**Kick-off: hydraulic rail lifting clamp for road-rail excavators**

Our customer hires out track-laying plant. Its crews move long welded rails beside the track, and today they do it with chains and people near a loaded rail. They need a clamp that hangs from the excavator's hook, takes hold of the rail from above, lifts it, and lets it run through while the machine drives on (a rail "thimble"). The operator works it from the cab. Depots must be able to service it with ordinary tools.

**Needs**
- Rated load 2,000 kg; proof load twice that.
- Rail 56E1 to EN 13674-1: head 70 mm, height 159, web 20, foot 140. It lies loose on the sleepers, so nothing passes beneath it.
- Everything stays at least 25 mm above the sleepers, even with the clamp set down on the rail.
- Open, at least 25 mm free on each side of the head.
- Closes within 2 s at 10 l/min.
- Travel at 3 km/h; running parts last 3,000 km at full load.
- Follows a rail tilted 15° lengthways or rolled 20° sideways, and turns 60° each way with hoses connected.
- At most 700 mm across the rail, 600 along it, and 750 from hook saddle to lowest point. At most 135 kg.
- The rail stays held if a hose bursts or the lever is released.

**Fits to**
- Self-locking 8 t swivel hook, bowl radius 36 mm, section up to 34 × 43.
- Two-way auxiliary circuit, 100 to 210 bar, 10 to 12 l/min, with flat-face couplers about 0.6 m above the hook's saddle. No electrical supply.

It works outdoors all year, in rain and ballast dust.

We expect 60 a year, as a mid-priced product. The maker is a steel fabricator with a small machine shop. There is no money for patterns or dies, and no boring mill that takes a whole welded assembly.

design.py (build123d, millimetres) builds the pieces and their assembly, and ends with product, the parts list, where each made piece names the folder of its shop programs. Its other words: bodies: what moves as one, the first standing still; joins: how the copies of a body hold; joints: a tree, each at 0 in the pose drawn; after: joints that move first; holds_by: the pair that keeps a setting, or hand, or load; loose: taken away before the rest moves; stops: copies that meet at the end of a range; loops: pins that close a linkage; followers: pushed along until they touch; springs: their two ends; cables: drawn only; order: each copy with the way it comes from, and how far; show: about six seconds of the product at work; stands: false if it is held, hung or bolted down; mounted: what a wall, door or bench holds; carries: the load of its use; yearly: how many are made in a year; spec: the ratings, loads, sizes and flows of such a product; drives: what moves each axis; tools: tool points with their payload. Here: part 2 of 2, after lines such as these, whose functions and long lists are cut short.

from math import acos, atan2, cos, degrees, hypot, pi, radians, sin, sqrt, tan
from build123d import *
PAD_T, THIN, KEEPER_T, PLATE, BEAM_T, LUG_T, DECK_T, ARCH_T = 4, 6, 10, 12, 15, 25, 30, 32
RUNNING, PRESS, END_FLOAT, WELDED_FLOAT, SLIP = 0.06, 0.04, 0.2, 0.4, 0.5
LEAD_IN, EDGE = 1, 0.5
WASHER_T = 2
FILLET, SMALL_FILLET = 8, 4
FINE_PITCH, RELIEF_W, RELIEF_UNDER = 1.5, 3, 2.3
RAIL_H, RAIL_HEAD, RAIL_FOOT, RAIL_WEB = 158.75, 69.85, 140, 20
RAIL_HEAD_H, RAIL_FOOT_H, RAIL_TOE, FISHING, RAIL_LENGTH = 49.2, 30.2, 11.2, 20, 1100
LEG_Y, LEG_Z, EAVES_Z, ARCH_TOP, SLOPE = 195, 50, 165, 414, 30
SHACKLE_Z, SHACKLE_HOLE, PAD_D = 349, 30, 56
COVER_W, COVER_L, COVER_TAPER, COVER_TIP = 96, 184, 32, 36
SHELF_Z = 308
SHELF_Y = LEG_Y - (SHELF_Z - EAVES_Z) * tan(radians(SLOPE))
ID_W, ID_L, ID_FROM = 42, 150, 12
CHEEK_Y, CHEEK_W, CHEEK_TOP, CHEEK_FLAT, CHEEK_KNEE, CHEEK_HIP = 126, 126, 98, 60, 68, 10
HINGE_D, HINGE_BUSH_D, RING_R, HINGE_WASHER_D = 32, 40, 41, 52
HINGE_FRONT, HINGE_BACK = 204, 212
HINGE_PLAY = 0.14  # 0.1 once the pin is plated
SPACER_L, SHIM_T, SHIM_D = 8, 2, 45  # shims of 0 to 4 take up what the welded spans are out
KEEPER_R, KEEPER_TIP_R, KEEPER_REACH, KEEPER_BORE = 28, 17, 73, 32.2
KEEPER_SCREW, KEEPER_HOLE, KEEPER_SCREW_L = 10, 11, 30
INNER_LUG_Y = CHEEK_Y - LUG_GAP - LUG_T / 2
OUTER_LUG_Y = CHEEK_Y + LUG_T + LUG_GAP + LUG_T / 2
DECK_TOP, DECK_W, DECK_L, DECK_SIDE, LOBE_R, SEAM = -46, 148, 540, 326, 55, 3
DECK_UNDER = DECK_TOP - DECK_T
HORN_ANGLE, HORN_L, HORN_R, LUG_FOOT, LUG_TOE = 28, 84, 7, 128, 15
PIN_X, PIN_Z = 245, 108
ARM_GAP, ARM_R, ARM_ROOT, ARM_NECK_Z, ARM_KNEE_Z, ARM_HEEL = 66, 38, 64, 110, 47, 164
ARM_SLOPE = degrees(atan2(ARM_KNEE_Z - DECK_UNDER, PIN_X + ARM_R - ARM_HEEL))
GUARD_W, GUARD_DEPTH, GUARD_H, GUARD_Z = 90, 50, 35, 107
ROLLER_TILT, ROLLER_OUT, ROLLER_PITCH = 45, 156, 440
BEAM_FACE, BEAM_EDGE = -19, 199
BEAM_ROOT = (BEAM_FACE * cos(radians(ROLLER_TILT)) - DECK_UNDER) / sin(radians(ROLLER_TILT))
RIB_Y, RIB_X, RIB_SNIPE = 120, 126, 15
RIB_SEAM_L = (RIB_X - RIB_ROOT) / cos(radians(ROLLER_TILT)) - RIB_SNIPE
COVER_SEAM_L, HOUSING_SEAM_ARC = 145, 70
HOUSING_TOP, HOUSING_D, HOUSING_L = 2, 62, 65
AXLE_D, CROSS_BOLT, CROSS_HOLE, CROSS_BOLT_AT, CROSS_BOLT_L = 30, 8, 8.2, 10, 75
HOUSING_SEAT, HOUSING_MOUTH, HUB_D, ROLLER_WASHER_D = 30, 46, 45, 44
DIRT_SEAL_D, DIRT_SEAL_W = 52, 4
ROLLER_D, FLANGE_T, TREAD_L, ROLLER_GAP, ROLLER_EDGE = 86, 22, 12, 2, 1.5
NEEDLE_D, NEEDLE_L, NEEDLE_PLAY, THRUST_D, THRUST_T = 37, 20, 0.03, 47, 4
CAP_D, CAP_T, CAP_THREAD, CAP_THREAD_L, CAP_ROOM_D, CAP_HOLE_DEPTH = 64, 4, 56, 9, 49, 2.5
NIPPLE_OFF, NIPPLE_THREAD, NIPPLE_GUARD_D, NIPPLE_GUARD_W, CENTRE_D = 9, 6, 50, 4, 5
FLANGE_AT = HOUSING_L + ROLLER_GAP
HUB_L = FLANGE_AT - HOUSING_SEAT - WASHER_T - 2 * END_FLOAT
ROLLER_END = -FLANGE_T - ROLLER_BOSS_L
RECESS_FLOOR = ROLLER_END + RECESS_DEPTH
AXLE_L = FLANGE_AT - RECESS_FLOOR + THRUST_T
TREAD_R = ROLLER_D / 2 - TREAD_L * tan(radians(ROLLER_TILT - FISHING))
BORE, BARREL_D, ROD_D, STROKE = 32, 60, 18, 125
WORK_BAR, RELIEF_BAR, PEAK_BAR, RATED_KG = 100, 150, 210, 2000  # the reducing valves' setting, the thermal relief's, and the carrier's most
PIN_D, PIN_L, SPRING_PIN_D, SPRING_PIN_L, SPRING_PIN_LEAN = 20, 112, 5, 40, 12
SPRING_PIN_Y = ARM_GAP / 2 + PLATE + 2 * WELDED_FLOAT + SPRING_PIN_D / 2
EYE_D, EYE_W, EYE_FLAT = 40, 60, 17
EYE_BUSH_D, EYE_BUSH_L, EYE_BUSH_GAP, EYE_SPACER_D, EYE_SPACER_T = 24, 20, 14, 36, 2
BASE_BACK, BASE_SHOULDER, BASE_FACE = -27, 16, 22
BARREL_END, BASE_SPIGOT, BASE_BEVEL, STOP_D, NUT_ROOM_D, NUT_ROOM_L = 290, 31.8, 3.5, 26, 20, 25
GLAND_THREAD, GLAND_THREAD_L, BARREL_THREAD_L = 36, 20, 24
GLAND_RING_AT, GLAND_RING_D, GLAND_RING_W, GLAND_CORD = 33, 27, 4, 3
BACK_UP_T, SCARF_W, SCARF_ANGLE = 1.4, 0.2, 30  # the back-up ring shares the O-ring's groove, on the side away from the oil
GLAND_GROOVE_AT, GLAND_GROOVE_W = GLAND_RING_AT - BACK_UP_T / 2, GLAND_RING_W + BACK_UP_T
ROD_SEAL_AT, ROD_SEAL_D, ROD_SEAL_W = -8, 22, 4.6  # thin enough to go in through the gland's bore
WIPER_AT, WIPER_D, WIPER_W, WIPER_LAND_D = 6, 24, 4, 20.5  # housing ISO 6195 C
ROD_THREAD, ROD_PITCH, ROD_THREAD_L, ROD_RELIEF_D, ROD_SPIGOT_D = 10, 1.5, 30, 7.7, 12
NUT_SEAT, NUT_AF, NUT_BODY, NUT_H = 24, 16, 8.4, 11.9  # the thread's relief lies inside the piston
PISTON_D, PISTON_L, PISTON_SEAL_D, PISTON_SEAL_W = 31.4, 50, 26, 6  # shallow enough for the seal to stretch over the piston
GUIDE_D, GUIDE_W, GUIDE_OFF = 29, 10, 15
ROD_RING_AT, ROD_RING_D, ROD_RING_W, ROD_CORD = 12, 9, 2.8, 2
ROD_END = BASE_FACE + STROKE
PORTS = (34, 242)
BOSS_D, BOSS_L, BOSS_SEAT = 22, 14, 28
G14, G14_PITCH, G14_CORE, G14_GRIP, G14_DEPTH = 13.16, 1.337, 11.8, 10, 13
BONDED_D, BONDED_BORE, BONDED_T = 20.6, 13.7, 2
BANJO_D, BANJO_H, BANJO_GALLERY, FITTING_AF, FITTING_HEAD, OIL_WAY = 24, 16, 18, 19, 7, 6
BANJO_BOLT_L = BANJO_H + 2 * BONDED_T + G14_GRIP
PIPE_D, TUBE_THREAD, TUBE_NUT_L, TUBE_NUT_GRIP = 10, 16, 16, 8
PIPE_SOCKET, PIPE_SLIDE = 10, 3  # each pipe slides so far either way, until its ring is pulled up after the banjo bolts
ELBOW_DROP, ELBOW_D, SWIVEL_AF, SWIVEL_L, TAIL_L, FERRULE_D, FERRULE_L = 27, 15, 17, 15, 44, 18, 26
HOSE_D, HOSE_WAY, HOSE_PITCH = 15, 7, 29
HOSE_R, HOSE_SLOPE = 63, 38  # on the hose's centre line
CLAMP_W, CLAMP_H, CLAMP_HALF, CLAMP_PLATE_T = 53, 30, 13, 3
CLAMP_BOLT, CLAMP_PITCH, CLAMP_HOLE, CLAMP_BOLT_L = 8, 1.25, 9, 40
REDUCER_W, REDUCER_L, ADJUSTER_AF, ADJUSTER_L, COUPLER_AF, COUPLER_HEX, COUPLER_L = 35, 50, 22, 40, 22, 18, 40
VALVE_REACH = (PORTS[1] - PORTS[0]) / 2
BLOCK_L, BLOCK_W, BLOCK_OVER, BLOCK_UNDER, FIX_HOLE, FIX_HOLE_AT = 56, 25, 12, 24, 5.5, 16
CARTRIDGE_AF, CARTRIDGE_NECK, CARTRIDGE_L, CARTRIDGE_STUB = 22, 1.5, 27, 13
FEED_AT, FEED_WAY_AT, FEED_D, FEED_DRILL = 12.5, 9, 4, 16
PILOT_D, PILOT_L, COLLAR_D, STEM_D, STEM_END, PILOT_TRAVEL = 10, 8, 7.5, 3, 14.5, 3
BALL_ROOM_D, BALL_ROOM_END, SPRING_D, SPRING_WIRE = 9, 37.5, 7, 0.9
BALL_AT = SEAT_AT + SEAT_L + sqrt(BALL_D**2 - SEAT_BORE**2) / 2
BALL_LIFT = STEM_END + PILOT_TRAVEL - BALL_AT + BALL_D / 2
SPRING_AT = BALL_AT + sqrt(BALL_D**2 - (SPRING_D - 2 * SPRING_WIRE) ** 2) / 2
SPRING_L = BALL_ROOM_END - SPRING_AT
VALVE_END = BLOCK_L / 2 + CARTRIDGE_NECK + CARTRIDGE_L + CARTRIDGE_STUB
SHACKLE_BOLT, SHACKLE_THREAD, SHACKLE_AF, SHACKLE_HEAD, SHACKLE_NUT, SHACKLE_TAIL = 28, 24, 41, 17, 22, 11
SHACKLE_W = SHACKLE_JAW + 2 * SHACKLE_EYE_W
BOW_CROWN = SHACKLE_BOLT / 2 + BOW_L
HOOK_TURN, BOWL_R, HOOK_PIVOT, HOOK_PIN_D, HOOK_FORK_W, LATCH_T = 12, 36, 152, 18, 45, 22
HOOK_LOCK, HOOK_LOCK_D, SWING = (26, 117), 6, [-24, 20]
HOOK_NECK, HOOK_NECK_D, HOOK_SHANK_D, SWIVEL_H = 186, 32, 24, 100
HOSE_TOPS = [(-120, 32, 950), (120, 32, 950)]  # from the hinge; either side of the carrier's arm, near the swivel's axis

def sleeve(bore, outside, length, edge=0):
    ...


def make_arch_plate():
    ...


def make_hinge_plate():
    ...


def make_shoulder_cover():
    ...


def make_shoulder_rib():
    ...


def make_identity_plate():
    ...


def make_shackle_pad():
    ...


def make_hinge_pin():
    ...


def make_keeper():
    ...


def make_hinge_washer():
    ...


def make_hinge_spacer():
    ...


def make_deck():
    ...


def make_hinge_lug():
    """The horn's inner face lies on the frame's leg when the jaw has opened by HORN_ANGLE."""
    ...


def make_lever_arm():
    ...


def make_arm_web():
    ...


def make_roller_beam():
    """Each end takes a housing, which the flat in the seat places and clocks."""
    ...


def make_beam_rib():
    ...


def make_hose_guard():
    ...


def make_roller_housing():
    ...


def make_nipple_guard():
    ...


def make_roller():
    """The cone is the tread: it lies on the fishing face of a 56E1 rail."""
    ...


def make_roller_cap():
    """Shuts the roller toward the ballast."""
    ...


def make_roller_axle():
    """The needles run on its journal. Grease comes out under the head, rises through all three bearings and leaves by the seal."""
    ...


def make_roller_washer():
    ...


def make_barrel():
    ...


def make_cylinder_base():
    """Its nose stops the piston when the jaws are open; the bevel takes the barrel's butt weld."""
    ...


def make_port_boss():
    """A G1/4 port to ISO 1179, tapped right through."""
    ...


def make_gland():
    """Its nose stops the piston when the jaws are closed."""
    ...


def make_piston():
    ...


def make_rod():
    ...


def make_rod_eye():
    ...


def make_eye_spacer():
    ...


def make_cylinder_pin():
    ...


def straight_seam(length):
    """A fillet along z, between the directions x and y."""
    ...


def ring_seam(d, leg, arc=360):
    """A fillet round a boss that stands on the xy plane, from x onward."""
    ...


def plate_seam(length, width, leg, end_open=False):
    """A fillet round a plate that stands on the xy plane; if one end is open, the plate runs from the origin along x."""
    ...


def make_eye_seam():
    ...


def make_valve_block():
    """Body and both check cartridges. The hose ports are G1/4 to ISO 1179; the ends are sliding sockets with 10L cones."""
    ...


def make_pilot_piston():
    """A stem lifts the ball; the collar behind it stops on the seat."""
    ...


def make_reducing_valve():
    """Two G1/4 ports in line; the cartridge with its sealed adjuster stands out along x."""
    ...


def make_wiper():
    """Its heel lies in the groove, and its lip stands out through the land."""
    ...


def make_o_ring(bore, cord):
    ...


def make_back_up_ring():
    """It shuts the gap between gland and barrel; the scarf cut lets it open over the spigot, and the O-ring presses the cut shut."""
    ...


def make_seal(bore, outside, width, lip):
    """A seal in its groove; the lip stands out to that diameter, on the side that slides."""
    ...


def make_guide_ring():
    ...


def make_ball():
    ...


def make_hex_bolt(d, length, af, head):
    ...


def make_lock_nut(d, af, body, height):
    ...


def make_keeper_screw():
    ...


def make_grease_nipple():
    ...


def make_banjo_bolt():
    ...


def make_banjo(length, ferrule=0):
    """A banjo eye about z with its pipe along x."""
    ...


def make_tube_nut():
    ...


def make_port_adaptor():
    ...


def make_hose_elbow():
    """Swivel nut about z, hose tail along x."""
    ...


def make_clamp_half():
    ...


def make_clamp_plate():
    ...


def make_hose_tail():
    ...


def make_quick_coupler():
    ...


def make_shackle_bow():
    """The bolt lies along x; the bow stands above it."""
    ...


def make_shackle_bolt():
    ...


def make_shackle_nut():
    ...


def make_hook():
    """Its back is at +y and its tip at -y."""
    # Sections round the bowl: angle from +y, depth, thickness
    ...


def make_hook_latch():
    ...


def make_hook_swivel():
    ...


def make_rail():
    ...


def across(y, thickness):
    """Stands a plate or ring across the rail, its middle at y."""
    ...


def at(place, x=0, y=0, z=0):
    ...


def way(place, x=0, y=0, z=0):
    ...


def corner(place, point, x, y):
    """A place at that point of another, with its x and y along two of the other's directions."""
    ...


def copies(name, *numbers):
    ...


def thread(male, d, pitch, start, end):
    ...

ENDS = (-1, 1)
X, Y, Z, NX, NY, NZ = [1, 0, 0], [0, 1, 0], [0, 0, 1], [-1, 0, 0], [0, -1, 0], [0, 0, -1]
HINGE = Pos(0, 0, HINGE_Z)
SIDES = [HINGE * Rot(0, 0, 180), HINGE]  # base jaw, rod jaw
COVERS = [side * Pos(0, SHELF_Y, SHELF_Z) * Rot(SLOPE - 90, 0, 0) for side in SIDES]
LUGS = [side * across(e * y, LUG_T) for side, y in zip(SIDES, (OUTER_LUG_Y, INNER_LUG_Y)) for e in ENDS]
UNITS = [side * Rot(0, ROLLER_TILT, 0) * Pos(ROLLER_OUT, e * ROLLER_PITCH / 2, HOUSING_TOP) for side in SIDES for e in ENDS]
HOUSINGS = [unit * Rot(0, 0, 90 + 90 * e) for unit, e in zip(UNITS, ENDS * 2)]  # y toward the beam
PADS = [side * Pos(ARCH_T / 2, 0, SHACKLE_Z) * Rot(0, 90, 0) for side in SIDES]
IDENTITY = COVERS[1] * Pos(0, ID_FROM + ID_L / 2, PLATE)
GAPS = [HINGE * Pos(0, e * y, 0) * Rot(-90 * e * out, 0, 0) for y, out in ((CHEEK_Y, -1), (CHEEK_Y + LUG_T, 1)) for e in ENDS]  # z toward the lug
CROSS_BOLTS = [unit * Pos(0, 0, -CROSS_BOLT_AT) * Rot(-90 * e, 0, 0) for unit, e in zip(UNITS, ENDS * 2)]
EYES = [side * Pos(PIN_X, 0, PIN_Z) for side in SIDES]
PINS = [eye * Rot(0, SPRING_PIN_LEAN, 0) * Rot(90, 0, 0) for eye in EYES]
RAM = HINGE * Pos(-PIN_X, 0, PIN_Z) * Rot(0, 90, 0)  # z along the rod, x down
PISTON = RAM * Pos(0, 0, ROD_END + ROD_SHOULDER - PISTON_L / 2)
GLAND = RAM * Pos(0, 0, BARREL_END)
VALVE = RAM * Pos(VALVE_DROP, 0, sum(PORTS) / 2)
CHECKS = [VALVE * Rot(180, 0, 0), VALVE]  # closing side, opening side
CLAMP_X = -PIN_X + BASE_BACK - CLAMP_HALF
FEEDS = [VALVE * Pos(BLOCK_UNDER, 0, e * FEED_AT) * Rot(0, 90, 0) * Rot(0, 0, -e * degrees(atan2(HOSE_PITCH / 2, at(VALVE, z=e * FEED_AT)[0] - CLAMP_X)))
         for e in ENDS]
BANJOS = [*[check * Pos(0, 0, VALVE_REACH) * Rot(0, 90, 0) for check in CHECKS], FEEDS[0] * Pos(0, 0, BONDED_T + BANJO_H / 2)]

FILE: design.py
ELBOW = FEEDS[1] * Pos(0, 0, BONDED_T + FITTING_HEAD + 1)
CLAMP = RAM * Pos(0, 0, BASE_BACK - CLAMP_HALF) * Rot(180, 0, 0)
SHACKLE = HINGE * Pos(0, 0, SHACKLE_Z + (SHACKLE_HOLE - SHACKLE_BOLT) / 2)
HOOK = SHACKLE * Pos(0, 0, BOW_CROWN) * Rot(0, 0, HOOK_TURN)
HOSE_ENDS = [HINGE * Pos(*top) for top in HOSE_TOPS]
REDUCERS = [end * Pos(0, 0, FERRULE_L + FITTING_HEAD + BONDED_T) for end in HOSE_ENDS]
REDUCER_PORTS = [port for place in REDUCERS for port in (place * Rot(180, 0, 0), place * Pos(0, 0, REDUCER_L))]  # z outward

# Each weld seam that shows: its place, the direction that it is laid from, and the two copies that it joins
JAW_ENDS = [(j, 2 * j - (e < 0), side, e) for j, side in enumerate(SIDES, 1) for e in ENDS]
SEAMS = {
    "Leg seam": [(corner(side, (ARCH_T / 2, e * (CHEEK_Y + LUG_T / 2), LEG_Z), Z, NY), Z, "Arch plate-1", f"Hinge plate-{1 + ((e > 0) == (j == 2))}")
                 for j, n, side, e in JAW_ENDS],
    "Shelf seam": [(corner(side, (ARCH_T / 2, 0, SHELF_Z), X, Z), X, "Arch plate-1", f"Shoulder rib-{j}") for j, side in enumerate(SIDES, 1)],
    "Slope seam": [(corner(COVERS[j - 1], (e * ARCH_T / 2, COVER_L - COVER_TAPER / 2 - COVER_SEAM_L / 2, 0), (e, 0, 0), NZ), X, "Arch plate-1", f"Shoulder cover-{j}")
                   for j, n, side, e in JAW_ENDS],
    "Identity seam": [(IDENTITY, Z, "Identity plate-1", "Shoulder cover-2")],
    "Pad seam": [(place, Z, "Arch plate-1", f"Shackle pad-{j}") for j, place in enumerate(PADS, 1)],
    "Keeper seam": [(corner(HINGE, (0, LEG_Y + KEEPER_T, 0), X, NZ), Z, "Keeper-1", "Hinge pin-1")],
    "Lug seam": [(side * Pos(SEAM, e * (OUTER_LUG_Y, INNER_LUG_Y)[j - 1], DECK_TOP), Z, f"Deck-{j}", f"Hinge lug-{n}") for j, n, side, e in JAW_ENDS],
    "Root seam": [(corner(side, (DECK_W, e * (ARM_GAP + PLATE) / 2, DECK_TOP), NX, NY), X, f"Deck-{j}", f"Lever arm-{n}") for j, n, side, e in JAW_ENDS],
    "Heel seam": [(corner(side, (DECK_W, e * (ARM_GAP / 2 + PLATE), DECK_TOP - DECK_T / 2), X, (0, e, 0)), Y, f"Deck-{j}", f"Lever arm-{n}")
                  for j, n, side, e in JAW_ENDS],
    "Rib seam": [(corner(side * Rot(0, ROLLER_TILT, 0), (BEAM_ROOT + RIB_SNIPE + RIB_SEAM_L / 2, e * RIB_Y + f * PLATE / 2, BEAM_FACE), (0, f, 0), Z), X,
                  f"Roller beam-{j}", f"Beam rib-{n}") for j, n, side, e in JAW_ENDS for f in ENDS],
    "Housing seam": [(HOUSINGS[n - 1] * Pos(0, 0, BEAM_FACE - HOUSING_TOP) * Rot(0, 0, start), Z, f"Roller beam-{j}", f"Roller housing-{n}")
                     for j, n, side, e in JAW_ENDS for start in (0, 180 - HOUSING_SEAM_ARC)],
    "Nipple seam": [(unit * Rot(0, 0, -90), Z, f"Nipple guard-{n}", f"Roller housing-{n}") for n, unit in enumerate(UNITS, 1)],
    "Eye seam": [(EYES[1] * Rot(0, -90, 0), Z, "Rod eye-1", "Rod-1")],
}


def seams(name, shape):
    return [place * shape for place, *_ in SEAMS[name]]


if __name__ == "__main__":
    hinge_plate, cover, shelf = make_hinge_plate(), make_shoulder_cover(), make_shoulder_rib()
    pad, hinge_washer, hinge_spacer = make_shackle_pad(), make_hinge_washer(), make_hinge_spacer()
    hinge_bush, shim = sleeve(HINGE_D, HINGE_BUSH_D + PRESS, LUG_T, EDGE), sleeve(HINGE_D + 0.1, SHIM_D, SHIM_T)
    deck, lug, arm, web, beam, rib = make_deck(), make_hinge_lug(), make_lever_arm(), make_arm_web(), make_roller_beam(), make_beam_rib()
    housing, nipple_guard, roller, axle = make_roller_housing(), make_nipple_guard(), make_roller(), make_roller_axle()
    roller_cap, roller_washer, nipple = make_roller_cap(), make_roller_washer(), make_grease_nipple()
    needles, thrust = sleeve(AXLE_D + NEEDLE_PLAY, NEEDLE_D + PRESS, NEEDLE_L, EDGE), sleeve(AXLE_D + 0.1, THRUST_D, THRUST_T)
    dirt_seal = make_seal(HUB_D, DIRT_SEAL_D + END_FLOAT, DIRT_SEAL_W, HUB_D - 1)
    cross_bolt, cross_nut = make_hex_bolt(CROSS_BOLT, CROSS_BOLT_L, 13, 5.3), make_lock_nut(CROSS_BOLT, 13, 6.8, 9.2)
    boss, eye_bush, eye_spacer, cylinder_pin = make_port_boss(), sleeve(PIN_D, EYE_BUSH_D + PRESS, EYE_BUSH_L, EDGE), make_eye_spacer(), make_cylinder_pin()
    spring_pin, guide_ring = sleeve(3, SPRING_PIN_D, SPRING_PIN_L, 0.3), make_guide_ring()
    spring, ball, tube_nut = sleeve(SPRING_D - 2 * SPRING_WIRE, SPRING_D, SPRING_L), make_ball(), make_tube_nut()
    banjo_pipe, banjo_bolt, bonded_seal = make_banjo(VALVE_REACH - VALVE_END + PIPE_SOCKET), make_banjo_bolt(), sleeve(BONDED_BORE, BONDED_D, BONDED_T)
    clamp_half, hose_tail, reducer, coupler = make_clamp_half(), make_hose_tail(), make_reducing_valve(), make_quick_coupler()
    assembly = Compound(children=[
        HINGE * Location(Plane.YZ.offset(-ARCH_T / 2)) * make_arch_plate(),  # Arch plate-1
        *[HINGE * across(e * (CHEEK_Y + LUG_T / 2), LUG_T) * hinge_plate for e in ENDS],  # Hinge plate
        *[place * cover for place in COVERS],  # Shoulder cover
        *[side * Pos(ARCH_T / 2, 0, SHELF_Z - PLATE) * shelf for side in SIDES],  # Shoulder rib
        IDENTITY * make_identity_plate(),  # Identity plate-1
        *[place * pad for place in PADS],  # Shackle pad
        HINGE * across(HINGE_BACK, 0) * make_hinge_pin(),  # Hinge pin-1
        HINGE * across(LEG_Y + KEEPER_T / 2, KEEPER_T) * make_keeper(),  # Keeper-1
        HINGE * Pos(0, LEG_Y + KEEPER_T, KEEPER_REACH) * Rot(-90, 0, 0) * sleeve(10.5, 20, WASHER_T),  # Keeper washer-1
        HINGE * Pos(0, LEG_Y + KEEPER_T + WASHER_T, KEEPER_REACH) * Rot(-90, 0, 0) * make_keeper_screw(),  # Keeper screw-1
        *[gap * hinge_spacer for gap in GAPS],  # Hinge spacer
        *[gap * Pos(0, 0, SPACER_L) * shim for gap in GAPS],  # Hinge shim
        *[gap * Pos(0, 0, SPACER_L + SHIM_T + SLIP / 2) * hinge_washer for gap in GAPS],  # Hinge washer
        *[side * Pos(0, 0, DECK_UNDER) * deck for side in SIDES],  # Deck
        *[place * lug for place in LUGS],  # Hinge lug
        *[place * hinge_bush for place in LUGS],  # Hinge bush
        *[side * across(e * (ARM_GAP + PLATE) / 2, PLATE) * arm for side in SIDES for e in ENDS],  # Lever arm
        *[side * Pos(ARM_HEEL, 0, DECK_UNDER) * Rot(0, -ARM_SLOPE, 0) * web for side in SIDES],  # Arm web
        SIDES[0] * Pos(PIN_X + ARM_R + GUARD_DEPTH, 0, GUARD_Z) * Rot(0, 0, 90) * make_hose_guard(),  # Hose guard-1
        *[side * Rot(0, ROLLER_TILT, 0) * Pos(0, 0, BEAM_FACE - BEAM_T) * beam for side in SIDES],  # Roller beam
        *[side * across(e * RIB_Y, PLATE) * rib for side in SIDES for e in ENDS],  # Beam rib
        *[place * housing for place in HOUSINGS],  # Roller housing
        *[unit * nipple_guard for unit in UNITS],  # Nipple guard
        *[unit * axle for unit in UNITS],  # Roller axle
        *[unit * Pos(0, 0, -FLANGE_AT) * roller for unit in UNITS],  # Roller
        *[unit * Pos(0, 0, z - FLANGE_AT) * needles for unit in UNITS for z in (HUB_L - NEEDLE_L - EDGE, RECESS_FLOOR + EDGE)],  # Needle bearing
        *[unit * Pos(0, 0, -AXLE_L) * thrust for unit in UNITS],  # Thrust bearing
        *[unit * Pos(0, 0, ROLLER_END - FLANGE_AT) * roller_cap for unit in UNITS],  # Roller cap
        *[unit * Pos(0, 0, -HOUSING_SEAT - WASHER_T - END_FLOAT) * roller_washer for unit in UNITS],  # Roller washer
        *[unit * Pos(0, 0, DIRT_SEAL_W / 2 + EDGE - HOUSING_L) * dirt_seal for unit in UNITS],  # Dirt seal
        *[unit * Pos(NIPPLE_OFF, 0, 0) * nipple for unit in UNITS],  # Grease nipple
        *[place * Pos(0, 0, HOUSING_D / 2) * cross_bolt for place in CROSS_BOLTS],  # Axle bolt
        *[place * Rot(180, 0, 0) * Pos(0, 0, HOUSING_D / 2) * cross_nut for place in CROSS_BOLTS],  # Axle nut
        RAM * make_barrel(),  # Barrel-1
        RAM * make_cylinder_base(),  # Cylinder base-1
        *[RAM * Pos(BOSS_SEAT, 0, z) * Rot(0, 90, 0) * boss for z in PORTS],  # Port boss
        GLAND * make_gland(),  # Gland-1
        GLAND * Pos(0, 0, -GLAND_RING_AT) * make_o_ring(GLAND_RING_D, GLAND_CORD),  # Gland O-ring-1
        GLAND * Pos(0, 0, GLAND_RING_W / 2 - GLAND_GROOVE_AT) * make_back_up_ring(),  # Back-up ring-1
        GLAND * Pos(0, 0, ROD_SEAL_AT) * make_seal(ROD_D, ROD_SEAL_D, ROD_SEAL_W, ROD_D - 1),  # Rod seal-1
        GLAND * Pos(0, 0, WIPER_AT) * make_wiper(),  # Wiper-1
        RAM * Pos(0, 0, ROD_END) * make_rod(),  # Rod-1
        EYES[1] * Rot(90, 0, 180) * make_rod_eye(),  # Rod eye-1
        PISTON * make_piston(),  # Piston-1
        PISTON * make_seal(PISTON_SEAL_D, BORE, PISTON_SEAL_W, BORE + 1.2),  # Piston seal-1
        *[PISTON * Pos(0, 0, e * GUIDE_OFF) * guide_ring for e in ENDS],  # Guide ring
        PISTON * Pos(0, 0, PISTON_L / 2 - ROD_RING_AT) * make_o_ring(ROD_RING_D, ROD_CORD),  # Rod O-ring-1
        PISTON * Rot(180, 0, 0) * Pos(0, 0, PISTON_L / 2) * make_lock_nut(ROD_THREAD, NUT_AF, NUT_BODY, NUT_H),  # Piston nut-1
        *[eye * across(e * (EYE_BUSH_L + EYE_BUSH_GAP) / 2, EYE_BUSH_L) * eye_bush for eye in EYES for e in ENDS],  # Eye bush
        *[eye * across(e * (EYE_W + ARM_GAP) / 4, EYE_SPACER_T) * eye_spacer for eye in EYES for e in ENDS],  # Eye spacer
        *[place * cylinder_pin for place in PINS],  # Cylinder pin
        *[place * Pos(0, 0, e * SPRING_PIN_Y) * across(0, SPRING_PIN_L) * spring_pin for place in PINS for e in ENDS],  # Cross pin
        VALVE * make_valve_block(),  # Valve block-1
        VALVE * make_pilot_piston(),  # Pilot piston-1
        *[check * Pos(0, 0, BALL_AT) * ball for check in CHECKS],  # Valve ball
        *[check * Pos(0, 0, SPRING_AT) * spring for check in CHECKS],  # Valve spring
        *[check * Pos(0, 0, VALVE_END - TUBE_NUT_GRIP) * tube_nut for check in CHECKS],  # Tube nut
        *[place * banjo_pipe for place in BANJOS[:2]],  # Banjo pipe
        BANJOS[2] * make_banjo(TAIL_L, FERRULE_L),  # Hose banjo-1
        *[place * Pos(0, 0, BANJO_H / 2 + BONDED_T) * banjo_bolt for place in BANJOS],  # Banjo bolt
        *[place * Pos(0, 0, z) * bonded_seal for place in BANJOS for z in (-BANJO_H / 2 - BONDED_T, BANJO_H / 2)],  # Bonded washer
        FEEDS[1] * bonded_seal,  # Bonded washer-7
        FEEDS[1] * Pos(0, 0, BONDED_T) * make_port_adaptor(),  # Port adaptor-1
        ELBOW * make_hose_elbow(),  # Hose elbow-1
        *[CLAMP * Rot(turn, 0, 0) * clamp_half for turn in (180, 0)],  # Clamp half
        CLAMP * Pos(0, 0, CLAMP_HALF) * make_clamp_plate(),  # Clamp plate-1
        CLAMP * Pos(0, 0, CLAMP_HALF + CLAMP_PLATE_T) * make_hex_bolt(CLAMP_BOLT, CLAMP_BOLT_L, 13, 5.3),  # Clamp bolt-1
        *[place * reducer for place in REDUCERS],  # Reducing valve
        *[port * bonded_seal for port in REDUCER_PORTS],  # Bonded washer
        *[port * Pos(0, 0, BONDED_T) * hose_tail for port in REDUCER_PORTS[::2]],  # Hose tail
        *[port * Pos(0, 0, BONDED_T) * coupler for port in REDUCER_PORTS[1::2]],  # Quick coupler
        SHACKLE * make_shackle_bow(),  # Shackle bow-1
        SHACKLE * Rot(0, -90, 0) * Pos(0, 0, SHACKLE_W / 2) * make_shackle_bolt(),  # Shackle bolt-1
        SHACKLE * Rot(0, 90, 0) * Pos(0, 0, SHACKLE_W / 2) * make_shackle_nut(),  # Shackle nut-1
        SHACKLE * Pos(SHACKLE_W / 2 + SHACKLE_NUT + 3, 0, -SPRING_PIN_L / 2) * spring_pin,  # Cross pin-5
        HOOK * make_hook(),  # Hook-1
        HOOK * make_hook_latch(),  # Hook latch-1
        HOOK * Pos(-HOOK_FORK_W / 2 - 1, 0, HOOK_PIVOT) * Rot(0, 90, 0) * sleeve(10, HOOK_PIN_D + PRESS, HOOK_FORK_W + 2, LEAD_IN),  # Hook pin-1
        HOOK * Pos(-HOOK_FORK_W / 2, *HOOK_LOCK) * Rot(0, 90, 0) * sleeve(3, HOOK_LOCK_D, HOOK_FORK_W, EDGE),  # Hook lock pin-1
        HOOK * Pos(0, 0, HOOK_NECK) * make_hook_swivel(),  # Hook swivel-1
        *seams("Leg seam", plate_seam(CHEEK_TOP - LEG_Z, LUG_T, FILLET, end_open=True)),  # Leg seam
        *seams("Shelf seam", straight_seam(2 * (SHELF_Y - FILLET))),  # Shelf seam
        *seams("Slope seam", straight_seam(COVER_SEAM_L)),  # Slope seam
        *seams("Identity seam", plate_seam(ID_W, ID_L, SMALL_FILLET)),  # Identity seam
        *seams("Pad seam", ring_seam(PAD_D, SMALL_FILLET)),  # Pad seam
        *seams("Keeper seam", ring_seam(HINGE_D - HINGE_PLAY, SMALL_FILLET + 1)),  # Keeper seam
        *seams("Lug seam", plate_seam(LUG_FOOT - SEAM, LUG_T, FILLET, end_open=True)),  # Lug seam
        *seams("Root seam", plate_seam(DECK_W - ARM_ROOT, PLATE, FILLET, end_open=True)),  # Root seam
        *seams("Heel seam", straight_seam(DECK_T)),  # Heel seam
        *seams("Rib seam", straight_seam(RIB_SEAM_L)),  # Rib seam
        *seams("Housing seam", ring_seam(HOUSING_D, FILLET, HOUSING_SEAM_ARC)),  # Housing seam
        *seams("Nipple seam", ring_seam(NIPPLE_GUARD_D, SMALL_FILLET, 180)),  # Nipple seam
        *seams("Eye seam", make_eye_seam()),  # Eye seam
        Location() * make_rail(),  # Rail-1
    ])

# ---------------------------------------------------------------- product

S355, ALLOY, BRONZE = "structural steel S355", "alloy steel 42CrMo4", "phosphor bronze"
YELLOW, RED, ZINC = "#f2cf0c paint", "#cf2416 paint", "zinc steel"
JAWS = ("base jaw", "rod jaw")
OPEN = degrees(acos((PIN_X - STROKE / 2) / hypot(PIN_X, PIN_Z)) - atan2(PIN_Z, PIN_X))
LEAN = 2 * OPEN - HORN_ANGLE
THRUST = round(pi * BORE**2 / 4 * WORK_BAR / 10)
HOLDING_VALVE = f"double pilot-operated check valve G1/4 for cylinder mounting, hardened seats, pilot ratio 4, 350 bar, thermal relief at {RELIEF_BAR} bar"
WELD_METAL = "MAG welding wire ISO 14341-A G3Si1, laid as a fillet"
G14_STUD = thread(True, G14, G14_PITCH, 0, -BONDED_T - G14_GRIP)


def made(names, material, finish):
    return {name: {"folder": name.lower().replace(" ", "_"), "material": material, "finish": finish} for name in names}


def bought(name, finish, material="steel", **more):
    return {"bought": name, "finish": finish, "material": material, **more}


def put(names, source=None, travel=0, **more):
    return {"put": [names] if isinstance(names, str) else names, **({"from": source, "travel": travel} if source else {}), **more}


pieces = {
    **made(["Arch plate", "Hinge plate", "Shoulder cover", "Shoulder rib", "Identity plate", "Shackle pad", "Keeper", "Hinge spacer", "Deck", "Hinge lug",
            "Lever arm", "Arm web", "Hose guard", "Roller beam", "Beam rib", "Roller housing", "Nipple guard", "Roller cap"], S355, YELLOW),
    **made(["Hinge pin", "Roller"], ALLOY, YELLOW),  # the pin is chromed where it runs, and the roller's hub is bare
    **made(["Roller axle"], "case-hardening steel 16MnCr5", YELLOW),  # its journal is bare
    **made(["Hinge washer", "Roller washer", "Eye spacer"], BRONZE, "bronze"),
    **made(["Barrel", "Cylinder base", "Port boss", "Rod eye"], S355, RED),
    **made(["Gland"], "ductile iron", RED),
    **made(["Rod"], ALLOY, "chrome"),
    **made(["Cylinder pin"], ALLOY, ZINC),
    **made(["Piston"], ALLOY, "steel"),
    **{name: bought(WELD_METAL, RED if name == "Eye seam" else YELLOW, S355) for name in SEAMS},
    # The hinge and the cylinder's eyes need no grease
    "Hinge bush": bought("self-lubricating bush 32 x 40 x 25, high-tensile bronze with graphite plugs, 100 MPa", "bronze", BRONZE, grams=85),
    "Eye bush": bought("self-lubricating bush 20 x 24 x 20, high-tensile bronze with graphite plugs, 100 MPa", "bronze", BRONZE, grams=21),
    "Hinge shim": bought("shim rings DIN 988 32 x 45, 4 x 0.5", ZINC, grams=12),
    "Needle bearing": bought("drawn-cup needle roller bearing HK 3020, 30 x 37 x 20, C 22 kN, C0 40 kN", "steel", grams=42),
    "Thrust bearing": bought("axial needle roller bearing AXK 3047 with two washers AS 3047, 30 x 47 x 4, C 16 kN, C0 65 kN", "steel", grams=28),
    "Dirt seal": bought("radial shaft seal 45 x 52 x 4, lip outward", "black rubber", "rubber NBR", grams=4),
    "Valve block": bought(HOLDING_VALVE, RED, grams=480, threads=[
        *[thread(True, TUBE_THREAD, FINE_PITCH, e * VALVE_END, e * (VALVE_END - CARTRIDGE_STUB)) for e in ENDS],
        *[{**thread(False, G14, G14_PITCH, 0, 0), "from": [BLOCK_UNDER, 0, e * FEED_AT], "to": [BLOCK_UNDER - G14_DEPTH, 0, e * FEED_AT]} for e in ENDS]]),
    **{name: bought(HOLDING_VALVE, "steel") for name in ("Pilot piston", "Valve ball", "Valve spring")},
    "Reducing valve": bought(f"two-way seated pressure-reducing valve G1/4 with free return, 400 bar, 20 l/min, sealed at {WORK_BAR} bar", ZINC, grams=520,
                             threads=[thread(False, G14, G14_PITCH, 0, G14_DEPTH), thread(False, G14, G14_PITCH, REDUCER_L, REDUCER_L - G14_DEPTH)]),
    "Keeper washer": {"bought": "ISO7089 M10", "finish": YELLOW},
    "Keeper screw": {"bought": f"ISO4762 M{KEEPER_SCREW}x{KEEPER_SCREW_L}", "finish": YELLOW},
    "Axle bolt": {"bought": f"ISO4017 M{CROSS_BOLT}x{CROSS_BOLT_L}", "finish": ZINC},
    "Axle nut": {"bought": f"ISO7040 M{CROSS_BOLT}", "finish": ZINC},
    # The piston nut is tightened to 40 N m
    "Piston nut": bought(f"full-height lock nut ISO 7040 M{ROD_THREAD}, class 10", "steel", grams=12, threads=[thread(False, ROD_THREAD, ROD_PITCH, 0, NUT_BODY)]),
    "Clamp bolt": {"bought": f"ISO4017 M{CLAMP_BOLT}x{CLAMP_BOLT_L}", "finish": ZINC},
    "Gland O-ring": {"bought": f"ORING {GLAND_RING_D}x{GLAND_CORD}", "material": "rubber NBR"},
    "Back-up ring": bought(f"scarf-cut PTFE back-up ring {GLAND_RING_D} x {BORE} x {BACK_UP_T}", "white plastic", "PTFE", grams=1, flexible=True),
    "Rod O-ring": {"bought": f"ORING {ROD_RING_D}x{ROD_CORD}", "material": "rubber NBR"},
    "Rod seal": bought("polyurethane rod seal 18 x 22 x 4, turned to size, 400 bar", "blue plastic", "TPU", grams=1),
    "Wiper": bought("polyurethane rod wiper seal for groove ISO 6195 C 18 x 24 x 4", "blue plastic", "TPU", grams=1),
    "Piston seal": bought("double-acting polyurethane piston seal for groove 32 x 26 x 6, turned to size, 400 bar", "blue plastic", "TPU", grams=2),
    "Guide ring": bought("split piston guide band 32 x 29 x 9.8", "black plastic", "acetal (POM)", grams=2, flexible=True),
    "Cross pin": bought("slotted spring pin ISO 8752 5 x 40", ZINC, "spring steel", grams=4),
    "Grease nipple": bought("grease nipple DIN 71412 A M6", ZINC, grams=3, threads=[thread(True, NIPPLE_THREAD, 1, 0, -5)]),
    "Bonded washer": bought("bonded sealing washer G1/4, steel and NBR", ZINC, grams=3),
    "Tube nut": bought("tube nut with cutting ring ISO 8434-1 10L", RED, grams=20, threads=[thread(False, TUBE_THREAD, FINE_PITCH, 0, TUBE_NUT_GRIP)]),
    "Banjo pipe": bought("banjo G1/4 with 10 x 2 standpipe, 315 bar", RED, grams=42),
    "Banjo bolt": bought("banjo bolt G1/4", RED, grams=38, threads=[thread(True, G14, G14_PITCH, G14_GRIP + 3 - BANJO_BOLT_L, -BANJO_BOLT_L)]),
    "Hose banjo": bought("crimped hose end DN8, banjo G1/4, 350 bar", ZINC, grams=75),
    "Hose elbow": bought("crimped hose end DN8, compact 90 degree swivel G1/4, 350 bar", ZINC, grams=90, threads=[thread(False, G14, G14_PITCH, 0, G14_GRIP)]),
    "Hose tail": bought("crimped hose end DN8, male G1/4, 350 bar", ZINC, grams=55, threads=[G14_STUD]),
    "Port adaptor": bought("male adaptor G1/4 x G1/4", RED, grams=30, threads=[G14_STUD, thread(True, G14, G14_PITCH, FITTING_HEAD, FITTING_HEAD + 1 + G14_GRIP)]),
    "Clamp half": bought("twin hose clamp shell DIN 3015-3, group 2, 15 mm", "#0f6f66 plastic", "PP", grams=12),
    "Clamp plate": bought("twin hose clamp cover plate DIN 3015-3, group 2", ZINC, grams=36),
    "Quick coupler": bought("flat-face quick coupler ISO 16028 size 6.3, male G1/4, 315 bar", ZINC, grams=85, threads=[G14_STUD]),
    "Shackle bow": bought("bow shackle EN 13889, WLL 8.5 t", "#b9bcc0 paint", grams=1700),
    "Shackle bolt": bought("safety bolt of the 8.5 t shackle", "#0b7d45 paint", grams=790,
                           threads=[thread(True, SHACKLE_THREAD, 3, -SHACKLE_W, -SHACKLE_W - SHACKLE_NUT - SHACKLE_TAIL)]),
    "Shackle nut": bought("nut of the 8.5 t shackle", ZINC, grams=140, threads=[thread(False, SHACKLE_THREAD, 3, 0, SHACKLE_NUT)]),
    "Hook": bought("body of a self-locking hook 16-8, WLL 8 t", "#9a3a30 paint", grams=2500),
    "Hook pin": bought("load pin of a self-locking hook 16-8", "steel", grams=60),
    "Hook lock pin": bought("slotted spring pin ISO 8752 6 x 45", "steel", "spring steel", grams=7),
    "Hook latch": bought("ball-bearing swivel head with latch, hook 16-8, WLL 8 t", "#9a3a30 paint", grams=1000),
    "Hook swivel": bought("ball-bearing swivel head with latch, hook 16-8, WLL 8 t", "#4d3430 paint", grams=2100),
    "Rail": bought("rail 56E1 EN 13674-1", "#80604c paint", grams=round(56.3 * RAIL_LENGTH), prop=True),
}
pieces["Barrel"]["threads"] = [thread(False, GLAND_THREAD, FINE_PITCH, BARREL_END, BARREL_END - BARREL_THREAD_L)]
pieces["Cylinder base"]["threads"] = [thread(False, CLAMP_BOLT, CLAMP_PITCH, BASE_BACK, -EYE_BUSH_D / 2)]

pieces["Gland"]["threads"] = [thread(True, GLAND_THREAD, FINE_PITCH, -RELIEF_W, -GLAND_THREAD_L)]
pieces["Roller"]["threads"] = [thread(False, CAP_THREAD, FINE_PITCH, ROLLER_END, RECESS_FLOOR)]
pieces["Roller cap"]["threads"] = [thread(True, CAP_THREAD, FINE_PITCH, RELIEF_W, CAP_THREAD_L)]


def pair(n):
    """The numbers of the two copies that belong to jaw, eye, roller or banjo n."""
    return 2 * n - 1, 2 * n


def seams_on(*parts):
    """The seams that lie between two of these copies: name, place, direction and the two copies."""
    return [(f"{name}-{n}", *row) for name, rows in SEAMS.items() for n, row in enumerate(rows, 1) if set(row[2:]) <= set(parts)]


def welded(*parts):
    return [*parts, *[name for name, *_ in seams_on(*parts)]]


def lay_seams(*parts):
    return [put(name, way(place, *source), 30) for name, place, source, *_ in seams_on(*parts)]


FRAME_PARTS = ["Arch plate-1", "Identity plate-1", *[c for name in ("Hinge plate", "Shoulder cover", "Shoulder rib", "Shackle pad") for c in copies(name, 1, 2)]]


def jaw_copies(j):
    twice = ("Hinge lug", "Hinge bush", "Lever arm", "Beam rib", "Roller housing", "Nipple guard", "Roller axle", "Dirt seal", "Roller washer",
             "Thrust bearing", "Grease nipple", "Axle bolt", "Axle nut", "Eye spacer", "Cross pin")
    return [f"Deck-{j}", f"Arm web-{j}", f"Roller beam-{j}", f"Cylinder pin-{j}", *[c for name in twice for c in copies(name, *pair(j))]]


def jaw_joins(j):
    joins = [[f"Roller beam-{j}", f"Deck-{j}", "weld"]]
    for n in pair(j):
        joins += [[f"{name}-{n}", f"Deck-{j}", "weld"] for name in ("Hinge lug", "Lever arm", "Beam rib")]
        joins += [[f"{name}-{n}", f"Roller beam-{j}", "weld"] for name in ("Beam rib", "Roller housing")]
        joins += [[f"Arm web-{j}", f"Lever arm-{n}", "weld"], [f"Nipple guard-{n}", f"Roller housing-{n}", "weld"],
                  [f"Hinge bush-{n}", f"Hinge lug-{n}", "press"], [f"Cross pin-{n}", f"Cylinder pin-{j}", "press"],
                  [f"Dirt seal-{n}", f"Roller housing-{n}", "press"],
                  *[[bearing, f"Roller-{n}", "press"] for bearing in copies("Needle bearing", *pair(n))]]
    return joins


def roller_steps(n):
    unit, bolt = UNITS[n - 1], CROSS_BOLTS[n - 1]
    above, below = way(unit, z=1), way(unit, z=-1)
    upper, lower = pair(n)
    return [{"group": f"roller {n}", "steps": [
                put(f"Roller-{n}"), put(f"Needle bearing-{upper}", above, 30), put(f"Needle bearing-{lower}", below, 40),
                put(f"Thrust bearing-{n}", below, 20), put(f"Roller axle-{n}", below, 100), put(f"Roller cap-{n}", below, 20),
                put(f"Roller washer-{n}", above, 40)]},
            put(f"Dirt seal-{n}", below, 20), put(f"@roller {n}", below, 80),
            put(f"Axle bolt-{n}", way(bolt, z=1), 90), put(f"Axle nut-{n}", path=[way(bolt, z=-25), way(unit, x=120)]),
            put(f"Grease nipple-{n}", path=[way(unit, z=13), way(unit, x=80)])]


def jaw_steps(j):
    """The jaw is welded in a jig, with a dummy pin through its lugs and dummy axles in its housings; the ribs set the beam's slant."""
    side, slanted = SIDES[j - 1], UNITS[2 * j - 1]
    beam = [f"Roller beam-{j}", *copies("Roller housing", *pair(j)), *copies("Nipple guard", *pair(j))]
    ribs, arms, lugs = [copies(name, *pair(j)) for name in ("Beam rib", "Lever arm", "Hinge lug")]
    return [{"group": f"beam {j}", "steps": [
                put(beam[0]), *[put(f"Roller housing-{n}", way(side, y=e), 50) for n, e in zip(pair(j), ENDS)],
                put(copies("Nipple guard", *pair(j)), way(slanted, z=1), 20), *lay_seams(*beam)]},
            put(f"Deck-{j}"), put(ribs, NZ, 30), put(f"@beam {j}", NZ, 50), *lay_seams(beam[0], *ribs),
            put(arms, Z, 50), *lay_seams(f"Deck-{j}", *arms), put(f"Arm web-{j}", way(side, x=1), 150),
            *[put("Hose guard-1", NX, 30)] * (j == 1),
            put(lugs, Z, 50), *lay_seams(f"Deck-{j}", *lugs),
            *[put(f"Hinge bush-{n}", way(side, y=e), 30) for n, e in zip(pair(j), ENDS)],
            *[step for n in pair(j) for step in roller_steps(n)]]


def hose_end_steps(n):
    lower, upper = copies("Bonded washer", 6 + 2 * n, 7 + 2 * n)
    return [{"group": f"hose end {n}", "steps": [put(f"Reducing valve-{n}"), put(upper, Z, 20), put(f"Quick coupler-{n}", Z, 30),
                                                 put(lower, NZ, 20), put(f"Hose tail-{n}", NZ, 30)]},
            put(f"@hose end {n}", NZ, 30)]


def hose(fitting, y, free, end):
    """From the valve in two arcs round the cylinder's base, through the clamp and in a slack loop up to the carrier."""
    start, clamp = fitting.position, Vector(at(HINGE, CLAMP_X, y, PIN_Z - CLAMP_H / 2))
    out, up = Vector(way(fitting, x=1)), Vector(Z)
    upper = clamp - out * HOSE_R
    rise = up.dot(upper - start) - HOSE_R
    lower = upper - up * rise - out * (rise / tan(radians(HOSE_SLOPE)))
    bends = [(centre, radians(first + (last - first) * k / 2)) for centre, first, last in ((lower, 0, HOSE_SLOPE), (upper, HOSE_SLOPE, 90)) for k in range(3)]
    return {"d": HOSE_D, "finish": "black rubber", "through": [
        ["barrel", at(fitting), list(out)],
        *[["barrel", at(Pos(centre + (out * sin(a) - up * cos(a)) * HOSE_R)), list(out * cos(a) + up * sin(a))] for centre, a in bends],
        ["barrel", at(Pos(clamp), z=CLAMP_H), Z], *[[body, at(HINGE, *p), d] for body, p, d in free], ["carrier", at(end), Z]]}


def run_through(feed):
    turn = degrees(feed / (ROLLER_D / 4 + TREAD_R / 2))
    return {"feed": feed, **{f"roller {n}": turn if n <= 2 else -turn for n in (1, 2, 3, 4)}}


product = {
    "name": "Hydraulic rail thimble",
    "yearly": 60,
    "stands": False,
    # The hook and its swivel belong to the carrier, which also holds the couplers' sockets
    "mounted": ["Hook swivel-1", *copies("Quick coupler", 1, 2)],
    "pieces": pieces,
    "bodies": {
        # The tool's two hose ends stand still with the couplers
        "carrier": ["Hook swivel-1", *[c for name in ("Quick coupler", "Reducing valve", "Hose tail") for c in copies(name, 1, 2)],
                    *copies("Bonded washer", *range(8, 12))],
        "hook": ["Hook-1", "Hook latch-1", "Hook pin-1", "Hook lock pin-1", "Shackle bow-1", "Shackle bolt-1", "Shackle nut-1", "Cross pin-5"],
        "frame": [*welded(*FRAME_PARTS, "Hinge pin-1", "Keeper-1"), "Keeper washer-1", "Keeper screw-1",
                  *[c for name in ("Hinge spacer", "Hinge shim", "Hinge washer") for c in copies(name, 1, 2, 3, 4)]],
        "base jaw": welded(*jaw_copies(1), "Hose guard-1"),
        "rod jaw": welded(*jaw_copies(2)),
        **{f"roller {n}": [f"Roller-{n}", f"Roller cap-{n}", *copies("Needle bearing", *pair(n))] for n in (1, 2, 3, 4)},
        "barrel": [*[f"{name}-1" for name in ("Barrel", "Cylinder base", "Gland", "Gland O-ring", "Back-up ring", "Rod seal", "Wiper", "Valve block",
                                              "Hose banjo", "Port adaptor", "Hose elbow", "Clamp plate", "Clamp bolt")],
                   *[c for name in ("Port boss", "Eye bush", "Valve spring", "Tube nut", "Banjo pipe", "Clamp half") for c in copies(name, 1, 2)],
                   *copies("Banjo bolt", 1, 2, 3), *copies("Bonded washer", *range(1, 8))],
        "rod": [*welded("Rod-1", "Rod eye-1"), "Piston-1", "Piston seal-1", "Rod O-ring-1", "Piston nut-1", *copies("Guide ring", 1, 2), *copies("Eye bush", 3, 4)],
        "pilot": ["Pilot piston-1"],
        "ball 1": ["Valve ball-1"],
        "ball 2": ["Valve ball-2"],
        "rail": ["Rail-1"],
    },
    # Welds are MAG fillets of 0.7 x the thinner plate, 8 at most, stopped short of the axle nuts; the cylinder's base is butt-welded.
    "joins": [
        *[[c, "Arch plate-1", "weld"] for name in ("Hinge plate", "Shoulder cover", "Shoulder rib", "Shackle pad") for c in copies(name, 1, 2)],
        ["Identity plate-1", "Shoulder cover-2", "weld"], ["Keeper-1", "Hinge pin-1", "weld"],
        *jaw_joins(1), *jaw_joins(2), *[["Hose guard-1", c, "weld"] for c in copies("Lever arm", 1, 2)],
        *[[c, "Barrel-1", "weld"] for c in ("Cylinder base-1", "Port boss-1", "Port boss-2")], ["Rod eye-1", "Rod-1", "weld"],
        *[[c, eye, "press"] for n, eye in ((1, "Cylinder base-1"), (2, "Rod eye-1")) for c in copies("Eye bush", *pair(n))],
        *[[f"{name}-{n}", part, "weld"] for name, rows in SEAMS.items() for n, row in enumerate(rows, 1) for part in row[2:]],
        # Medium-strength thread-locking compound
        ["Keeper screw-1", "Arch plate-1", "glue"], ["Clamp bolt-1", "Cylinder base-1", "glue"], ["Gland-1", "Barrel-1", "glue"],
        *[[f"Roller cap-{n}", f"Roller-{n}", "glue"] for n in (1, 2, 3, 4)],
        ["Cross pin-5", "Shackle bolt-1", "press"], ["Hook pin-1", "Hook-1", "press"], ["Hook lock pin-1", "Hook-1", "press"],
        ["Shackle bow-1", "Hook-1", "linked"],
    ],
    "joints": [
        # The swivel itself is endless; coupled hoses allow about a quarter turn each way
        {"name": "swivel", "type": "hinge", "on": "carrier", "moves": "hook", "at": at(HOOK, z=HOOK_NECK), "axis": Z},
        # Free until the top of the arch plate meets the hook
        {"name": "swing", "type": "hinge", "on": "hook", "moves": "frame", "at": at(SHACKLE), "axis": X, "range": SWING},
        # Locked-in oil holds the jaws to each other, and the pair rocks freely on the hinge pin from horn to horn.
        # A jaw goes in as far as the other stands open, 28 degrees at most; its range is that of one whole stroke
        *[{"name": jaw, "type": "hinge", "on": "frame", "moves": jaw, "at": at(HINGE), "axis": way(side, y=-1), "range": [-LEAN, HORN_ANGLE],
           "after": {other: LEAN}, "holds_by": ["Piston seal-1", "Barrel-1"]} for jaw, other, side in zip(JAWS, JAWS[::-1], SIDES)],
        {"name": "base pin", "type": "hinge", "on": "base jaw", "moves": "barrel", "at": at(EYES[0]), "axis": NY, "range": [0, OPEN]},
        {"name": "stroke", "type": "slide", "on": "barrel", "moves": "rod", "at": at(PISTON), "axis": NX, "range": [0, STROKE]},
        *[{"name": f"roller {n}", "type": "hinge", "on": JAWS[n > 2], "moves": f"roller {n}", "at": at(unit, z=-FLANGE_AT), "axis": way(unit, z=1)}
          for n, unit in enumerate(UNITS, 1)],
        {"name": "pilot", "type": "slide", "on": "barrel", "moves": "pilot", "at": at(VALVE), "axis": X, "range": [-PILOT_TRAVEL, PILOT_TRAVEL], "holds_by": "load"},
        *[{"name": f"check {n}", "type": "slide", "on": "barrel", "moves": f"ball {n}", "at": at(check, z=BALL_AT), "axis": way(check, z=1),
           "range": [0, BALL_LIFT], "holds_by": "load"} for n, check in enumerate(CHECKS, 1)],
        # The rail stays and the carrier drives the tool along it
        {"name": "feed", "type": "slide", "on": "frame", "moves": "rail", "at": [0, 0, RAIL_H], "axis": Y, "range": [0, RAIL_LENGTH], "loose": True},
    ],
    "loops": [{"between": ["rod", "rod jaw"], "at": at(EYES[1]), "axis": Y}],
    "stops": [
        *[{"joint": "swing", "at": end, "between": ["Arch plate-1", "Hook-1"]} for end in SWING],
        {"joint": "stroke", "at": 0, "between": ["Piston-1", "Gland-1"]},
        {"joint": "stroke", "at": STROKE, "between": ["Piston-1", "Cylinder base-1"]},
        *[{"joint": "pilot", "at": e * PILOT_TRAVEL, "between": ["Pilot piston-1", "Valve block-1"]} for e in ENDS],
        *[{"joint": jaw, "at": HORN_ANGLE, "between": [f"Hinge lug-{2 * j}", "Arch plate-1"]} for j, jaw in enumerate(JAWS, 1)],
    ],
    "followers": [{"joint": f"check {n}", "between": [f"Valve ball-{n}", "Pilot piston-1"], "toward": -1} for n in (1, 2)],
    "springs": [{"copy": f"Valve spring-{n}", "from": [f"ball {n}", at(check, z=SPRING_AT)], "to": ["barrel", at(check, z=SPRING_AT + SPRING_L)]}
                for n, check in enumerate(CHECKS, 1)],
    # The check valves lock the oil in: they are the drive's brake. The reducing valves allow no peak above the rated thrust,
    # at which jaws that stall on the rail head bend the hinge pin to 190 MPa, of 750 at yield
    "drives": [{"joint": "stroke", "by": ["Barrel-1", "Rod-1"], "rated": THRUST, "peak": THRUST, "speed": 250, "brake": True}],
    "tools": [{"on": "Hinge pin-1", "at": [0, 0, RAIL_H], "payload_kg": RATED_KG}],  # the load reaches the pin through both jaws' rollers
    # Supply: the carrier's two-way auxiliary circuit, 100 to 210 bar, 12 l/min; the tool has no electrics.
    # Hoses: DN8 to SAE 100R17, 225 bar, least bend radius 55 on the inside of the bend.
    # Closing: Quick coupler-1, Reducing valve-1 (100 bar), first hose, Hose banjo-1, Valve ball-1, Banjo pipe-1, full bore.
    # Opening: Quick coupler-2, Reducing valve-2 (100 bar), second hose, Hose elbow-1, Valve ball-2, Banjo pipe-2, rod side.
    # Either pressure drives the pilot piston against the other ball. Stop: with the cab lever let go or a hose burst, both balls shut.
    "cables": [
        # The upper bight of each hose is its slack for swivel, swing and the jaws' rocking
        hose(BANJOS[2] * Pos(TAIL_L, 0, 0), HOSE_PITCH / 2,
             [("frame", (-235, 200, 350), [0, 1, 0.5]), ("carrier", (-232, 375, 490), [-0.2, 0.7, 1]), ("carrier", (-240, 405, 680), Z),
              ("carrier", (-180, 218, 815), [0.3, -1, 0])], HOSE_ENDS[0]),
        hose(ELBOW * Pos(TAIL_L, 0, ELBOW_DROP), -HOSE_PITCH / 2,
             [("frame", (-110, 72, 302), [1, 0.5, 0.35]), ("frame", (0, 120, 333), [1, 0.4, 0.3]), ("carrier", (184, 177, 456), [0.7, 0.2, 1]),
              ("carrier", (255, 200, 680), Z), ("carrier", (188, 116, 815), [-0.6, -0.75, 0.3])], HOSE_ENDS[1]),
    ],
    "order": [
        {"group": "frame", "steps": [
            put("Arch plate-1"), put(copies("Hinge plate", 1, 2), NZ, 60), put("Shoulder cover-1", NY, 60), put("Shoulder cover-2", Y, 60),
            put("Shoulder rib-1", NX, 50), put("Shoulder rib-2", X, 50), put("Identity plate-1", Y, 40),
            put("Shackle pad-1", NX, 20), put("Shackle pad-2", X, 20), *lay_seams(*FRAME_PARTS)]},
        {"group": "hinge pin", "steps": [put("Hinge pin-1"), put("Keeper-1", Y, 30), *lay_seams("Hinge pin-1", "Keeper-1")]},
        *[{"group": jaw, "steps": jaw_steps(j)} for j, jaw in enumerate(JAWS, 1)],
        {"group": "gland", "steps": [
            put("Gland-1"), put("Rod seal-1", X, 30), put("Wiper-1", X, 20), put("Back-up ring-1", NX, 50), put("Gland O-ring-1", NX, 50)]},
        {"group": "piston", "steps": [put("Piston-1"), put("Piston seal-1", NX, 40), put("Guide ring-1", NX, 30), put("Guide ring-2", X, 30)]},
        {"group": "rod", "steps": [
            put("Rod-1"), put("Rod eye-1", X, 20), put("Eye seam-1", NX, 340), put("Eye bush-3", NY, 40), put("Eye bush-4", Y, 40),
            put("@gland", NX, 170), put("Rod O-ring-1", NX, 80), put("@piston", NX, 90), put("Piston nut-1", NX, 40)]},
        {"group": "valve", "steps": [
            put(["Valve block-1", "Pilot piston-1", *copies("Valve ball", 1, 2), *copies("Valve spring", 1, 2)]),
            *[put(f"{name}-{n}", way(check, z=1), 50) for n, check in enumerate(CHECKS, 1) for name in ("Tube nut", "Banjo pipe")]]},
        {"group": "cylinder", "steps": [
            put("Barrel-1"), put(copies("Port boss", 1, 2), NZ, 20), put("Cylinder base-1", NX, 40), put("Eye bush-1", Y, 40), put("Eye bush-2", NY, 40),
            put("@rod", X, 160), put(copies("Bonded washer", 1, 3), NZ, 20), put("@valve", NZ, 40), put(copies("Bonded washer", 2, 4, 5, 7), NZ, 20),
            put(["Banjo bolt-1", "Banjo bolt-2", "Port adaptor-1"], NZ, 40), put("Hose banjo-1", NZ, 40), put("Bonded washer-6", NZ, 20),
            put("Banjo bolt-3", NZ, 40), put("Hose elbow-1", NZ, 30),
            put("Clamp half-1", NX, 20), put("Clamp half-2", NX, 20), put("Clamp plate-1", NX, 20), put("Clamp bolt-1", NX, 50)]},
        put("Rail-1"), put("@rod jaw", X, 150), put("@base jaw", NX, 150), put("@frame", Z, 250),
        *[put(copies(name, *numbers), source, 200) for name in ("Hinge spacer", "Hinge shim", "Hinge washer") for numbers, source in (((1, 2), NX), ((3, 4), X))],
        put("@hinge pin", Y, 500), put("Keeper washer-1", Y, 40), put("Keeper screw-1", Y, 50),
        put("@cylinder", path=[[0, 0, 100], [400, 0, 0]]),
        put(copies("Eye spacer", 1, 2, 3, 4), Z, 80), put(copies("Cylinder pin", 1, 2), NY, 120),
        *[put(copies("Cross pin", *pair(j)), way(place, y=1), 70) for j, place in enumerate(PINS, 1)],
        {"group": "hook", "steps": [
            put("Hook-1"), put("Shackle bow-1", path=[[0, 0, 48], way(HOOK, y=-130, z=20)]),
            put(["Hook latch-1", "Hook swivel-1"], way(HOOK, y=-0.6, z=0.8), 150), put(["Hook pin-1", "Hook lock pin-1"], way(HOOK, x=-1), 60)]},
        put("@hook", Z, 120), put("Shackle bolt-1", NX, 140), put("Shackle nut-1", X, 50), put("Cross pin-5", Z, 50),
        *hose_end_steps(1), *hose_end_steps(2),
    ],
    "show": [
        {"move": {"pilot": -PILOT_TRAVEL}, "seconds": 0.1},
        {"move": dict.fromkeys(JAWS, OPEN), "seconds": 1.4},
        {"move": {"pilot": PILOT_TRAVEL}, "seconds": 0.3},
        {"move": dict.fromkeys(JAWS, 0), "seconds": 1.4},
        {"move": {"pilot": 0}, "seconds": 0.1},
        {"move": {**run_through(280), "swivel": 12}, "seconds": 1.4},
        {"move": {**run_through(140), "swivel": -8, "swing": 4}, "seconds": 0.9},
        {"move": {**run_through(0), "swivel": 0, "swing": 0}, "seconds": 0.9},
    ],
    "carries": [{"on": copies("Roller", 1, 2, 3, 4), "newtons": round(RATED_KG * 9.81)}],
    "spec": {
        "grams": 121000,
        "flows": [
            {"of": "hydraulic oil", "bar": PEAK_BAR, "in": at(BANJOS[2], x=TAIL_L - FERRULE_L / 2), "out": at(RAM, z=ROD_END / 2),
             "open": {"pilot": -PILOT_TRAVEL}, "shut": {"pilot": 0}},
            {"of": "hydraulic oil", "bar": PEAK_BAR, "in": at(ELBOW, x=TAIL_L - FERRULE_L / 2, z=ELBOW_DROP), "out": at(RAM, x=(BORE + STOP_D) / 4, z=PORTS[1]),
             "open": {"pilot": PILOT_TRAVEL}, "shut": {"pilot": 0}},
        ],
        "mates": [["Valve block-1", "G1/4"]],
        "loads": [{"in": "Barrel-1", "bar": PEAK_BAR}],
    },
}
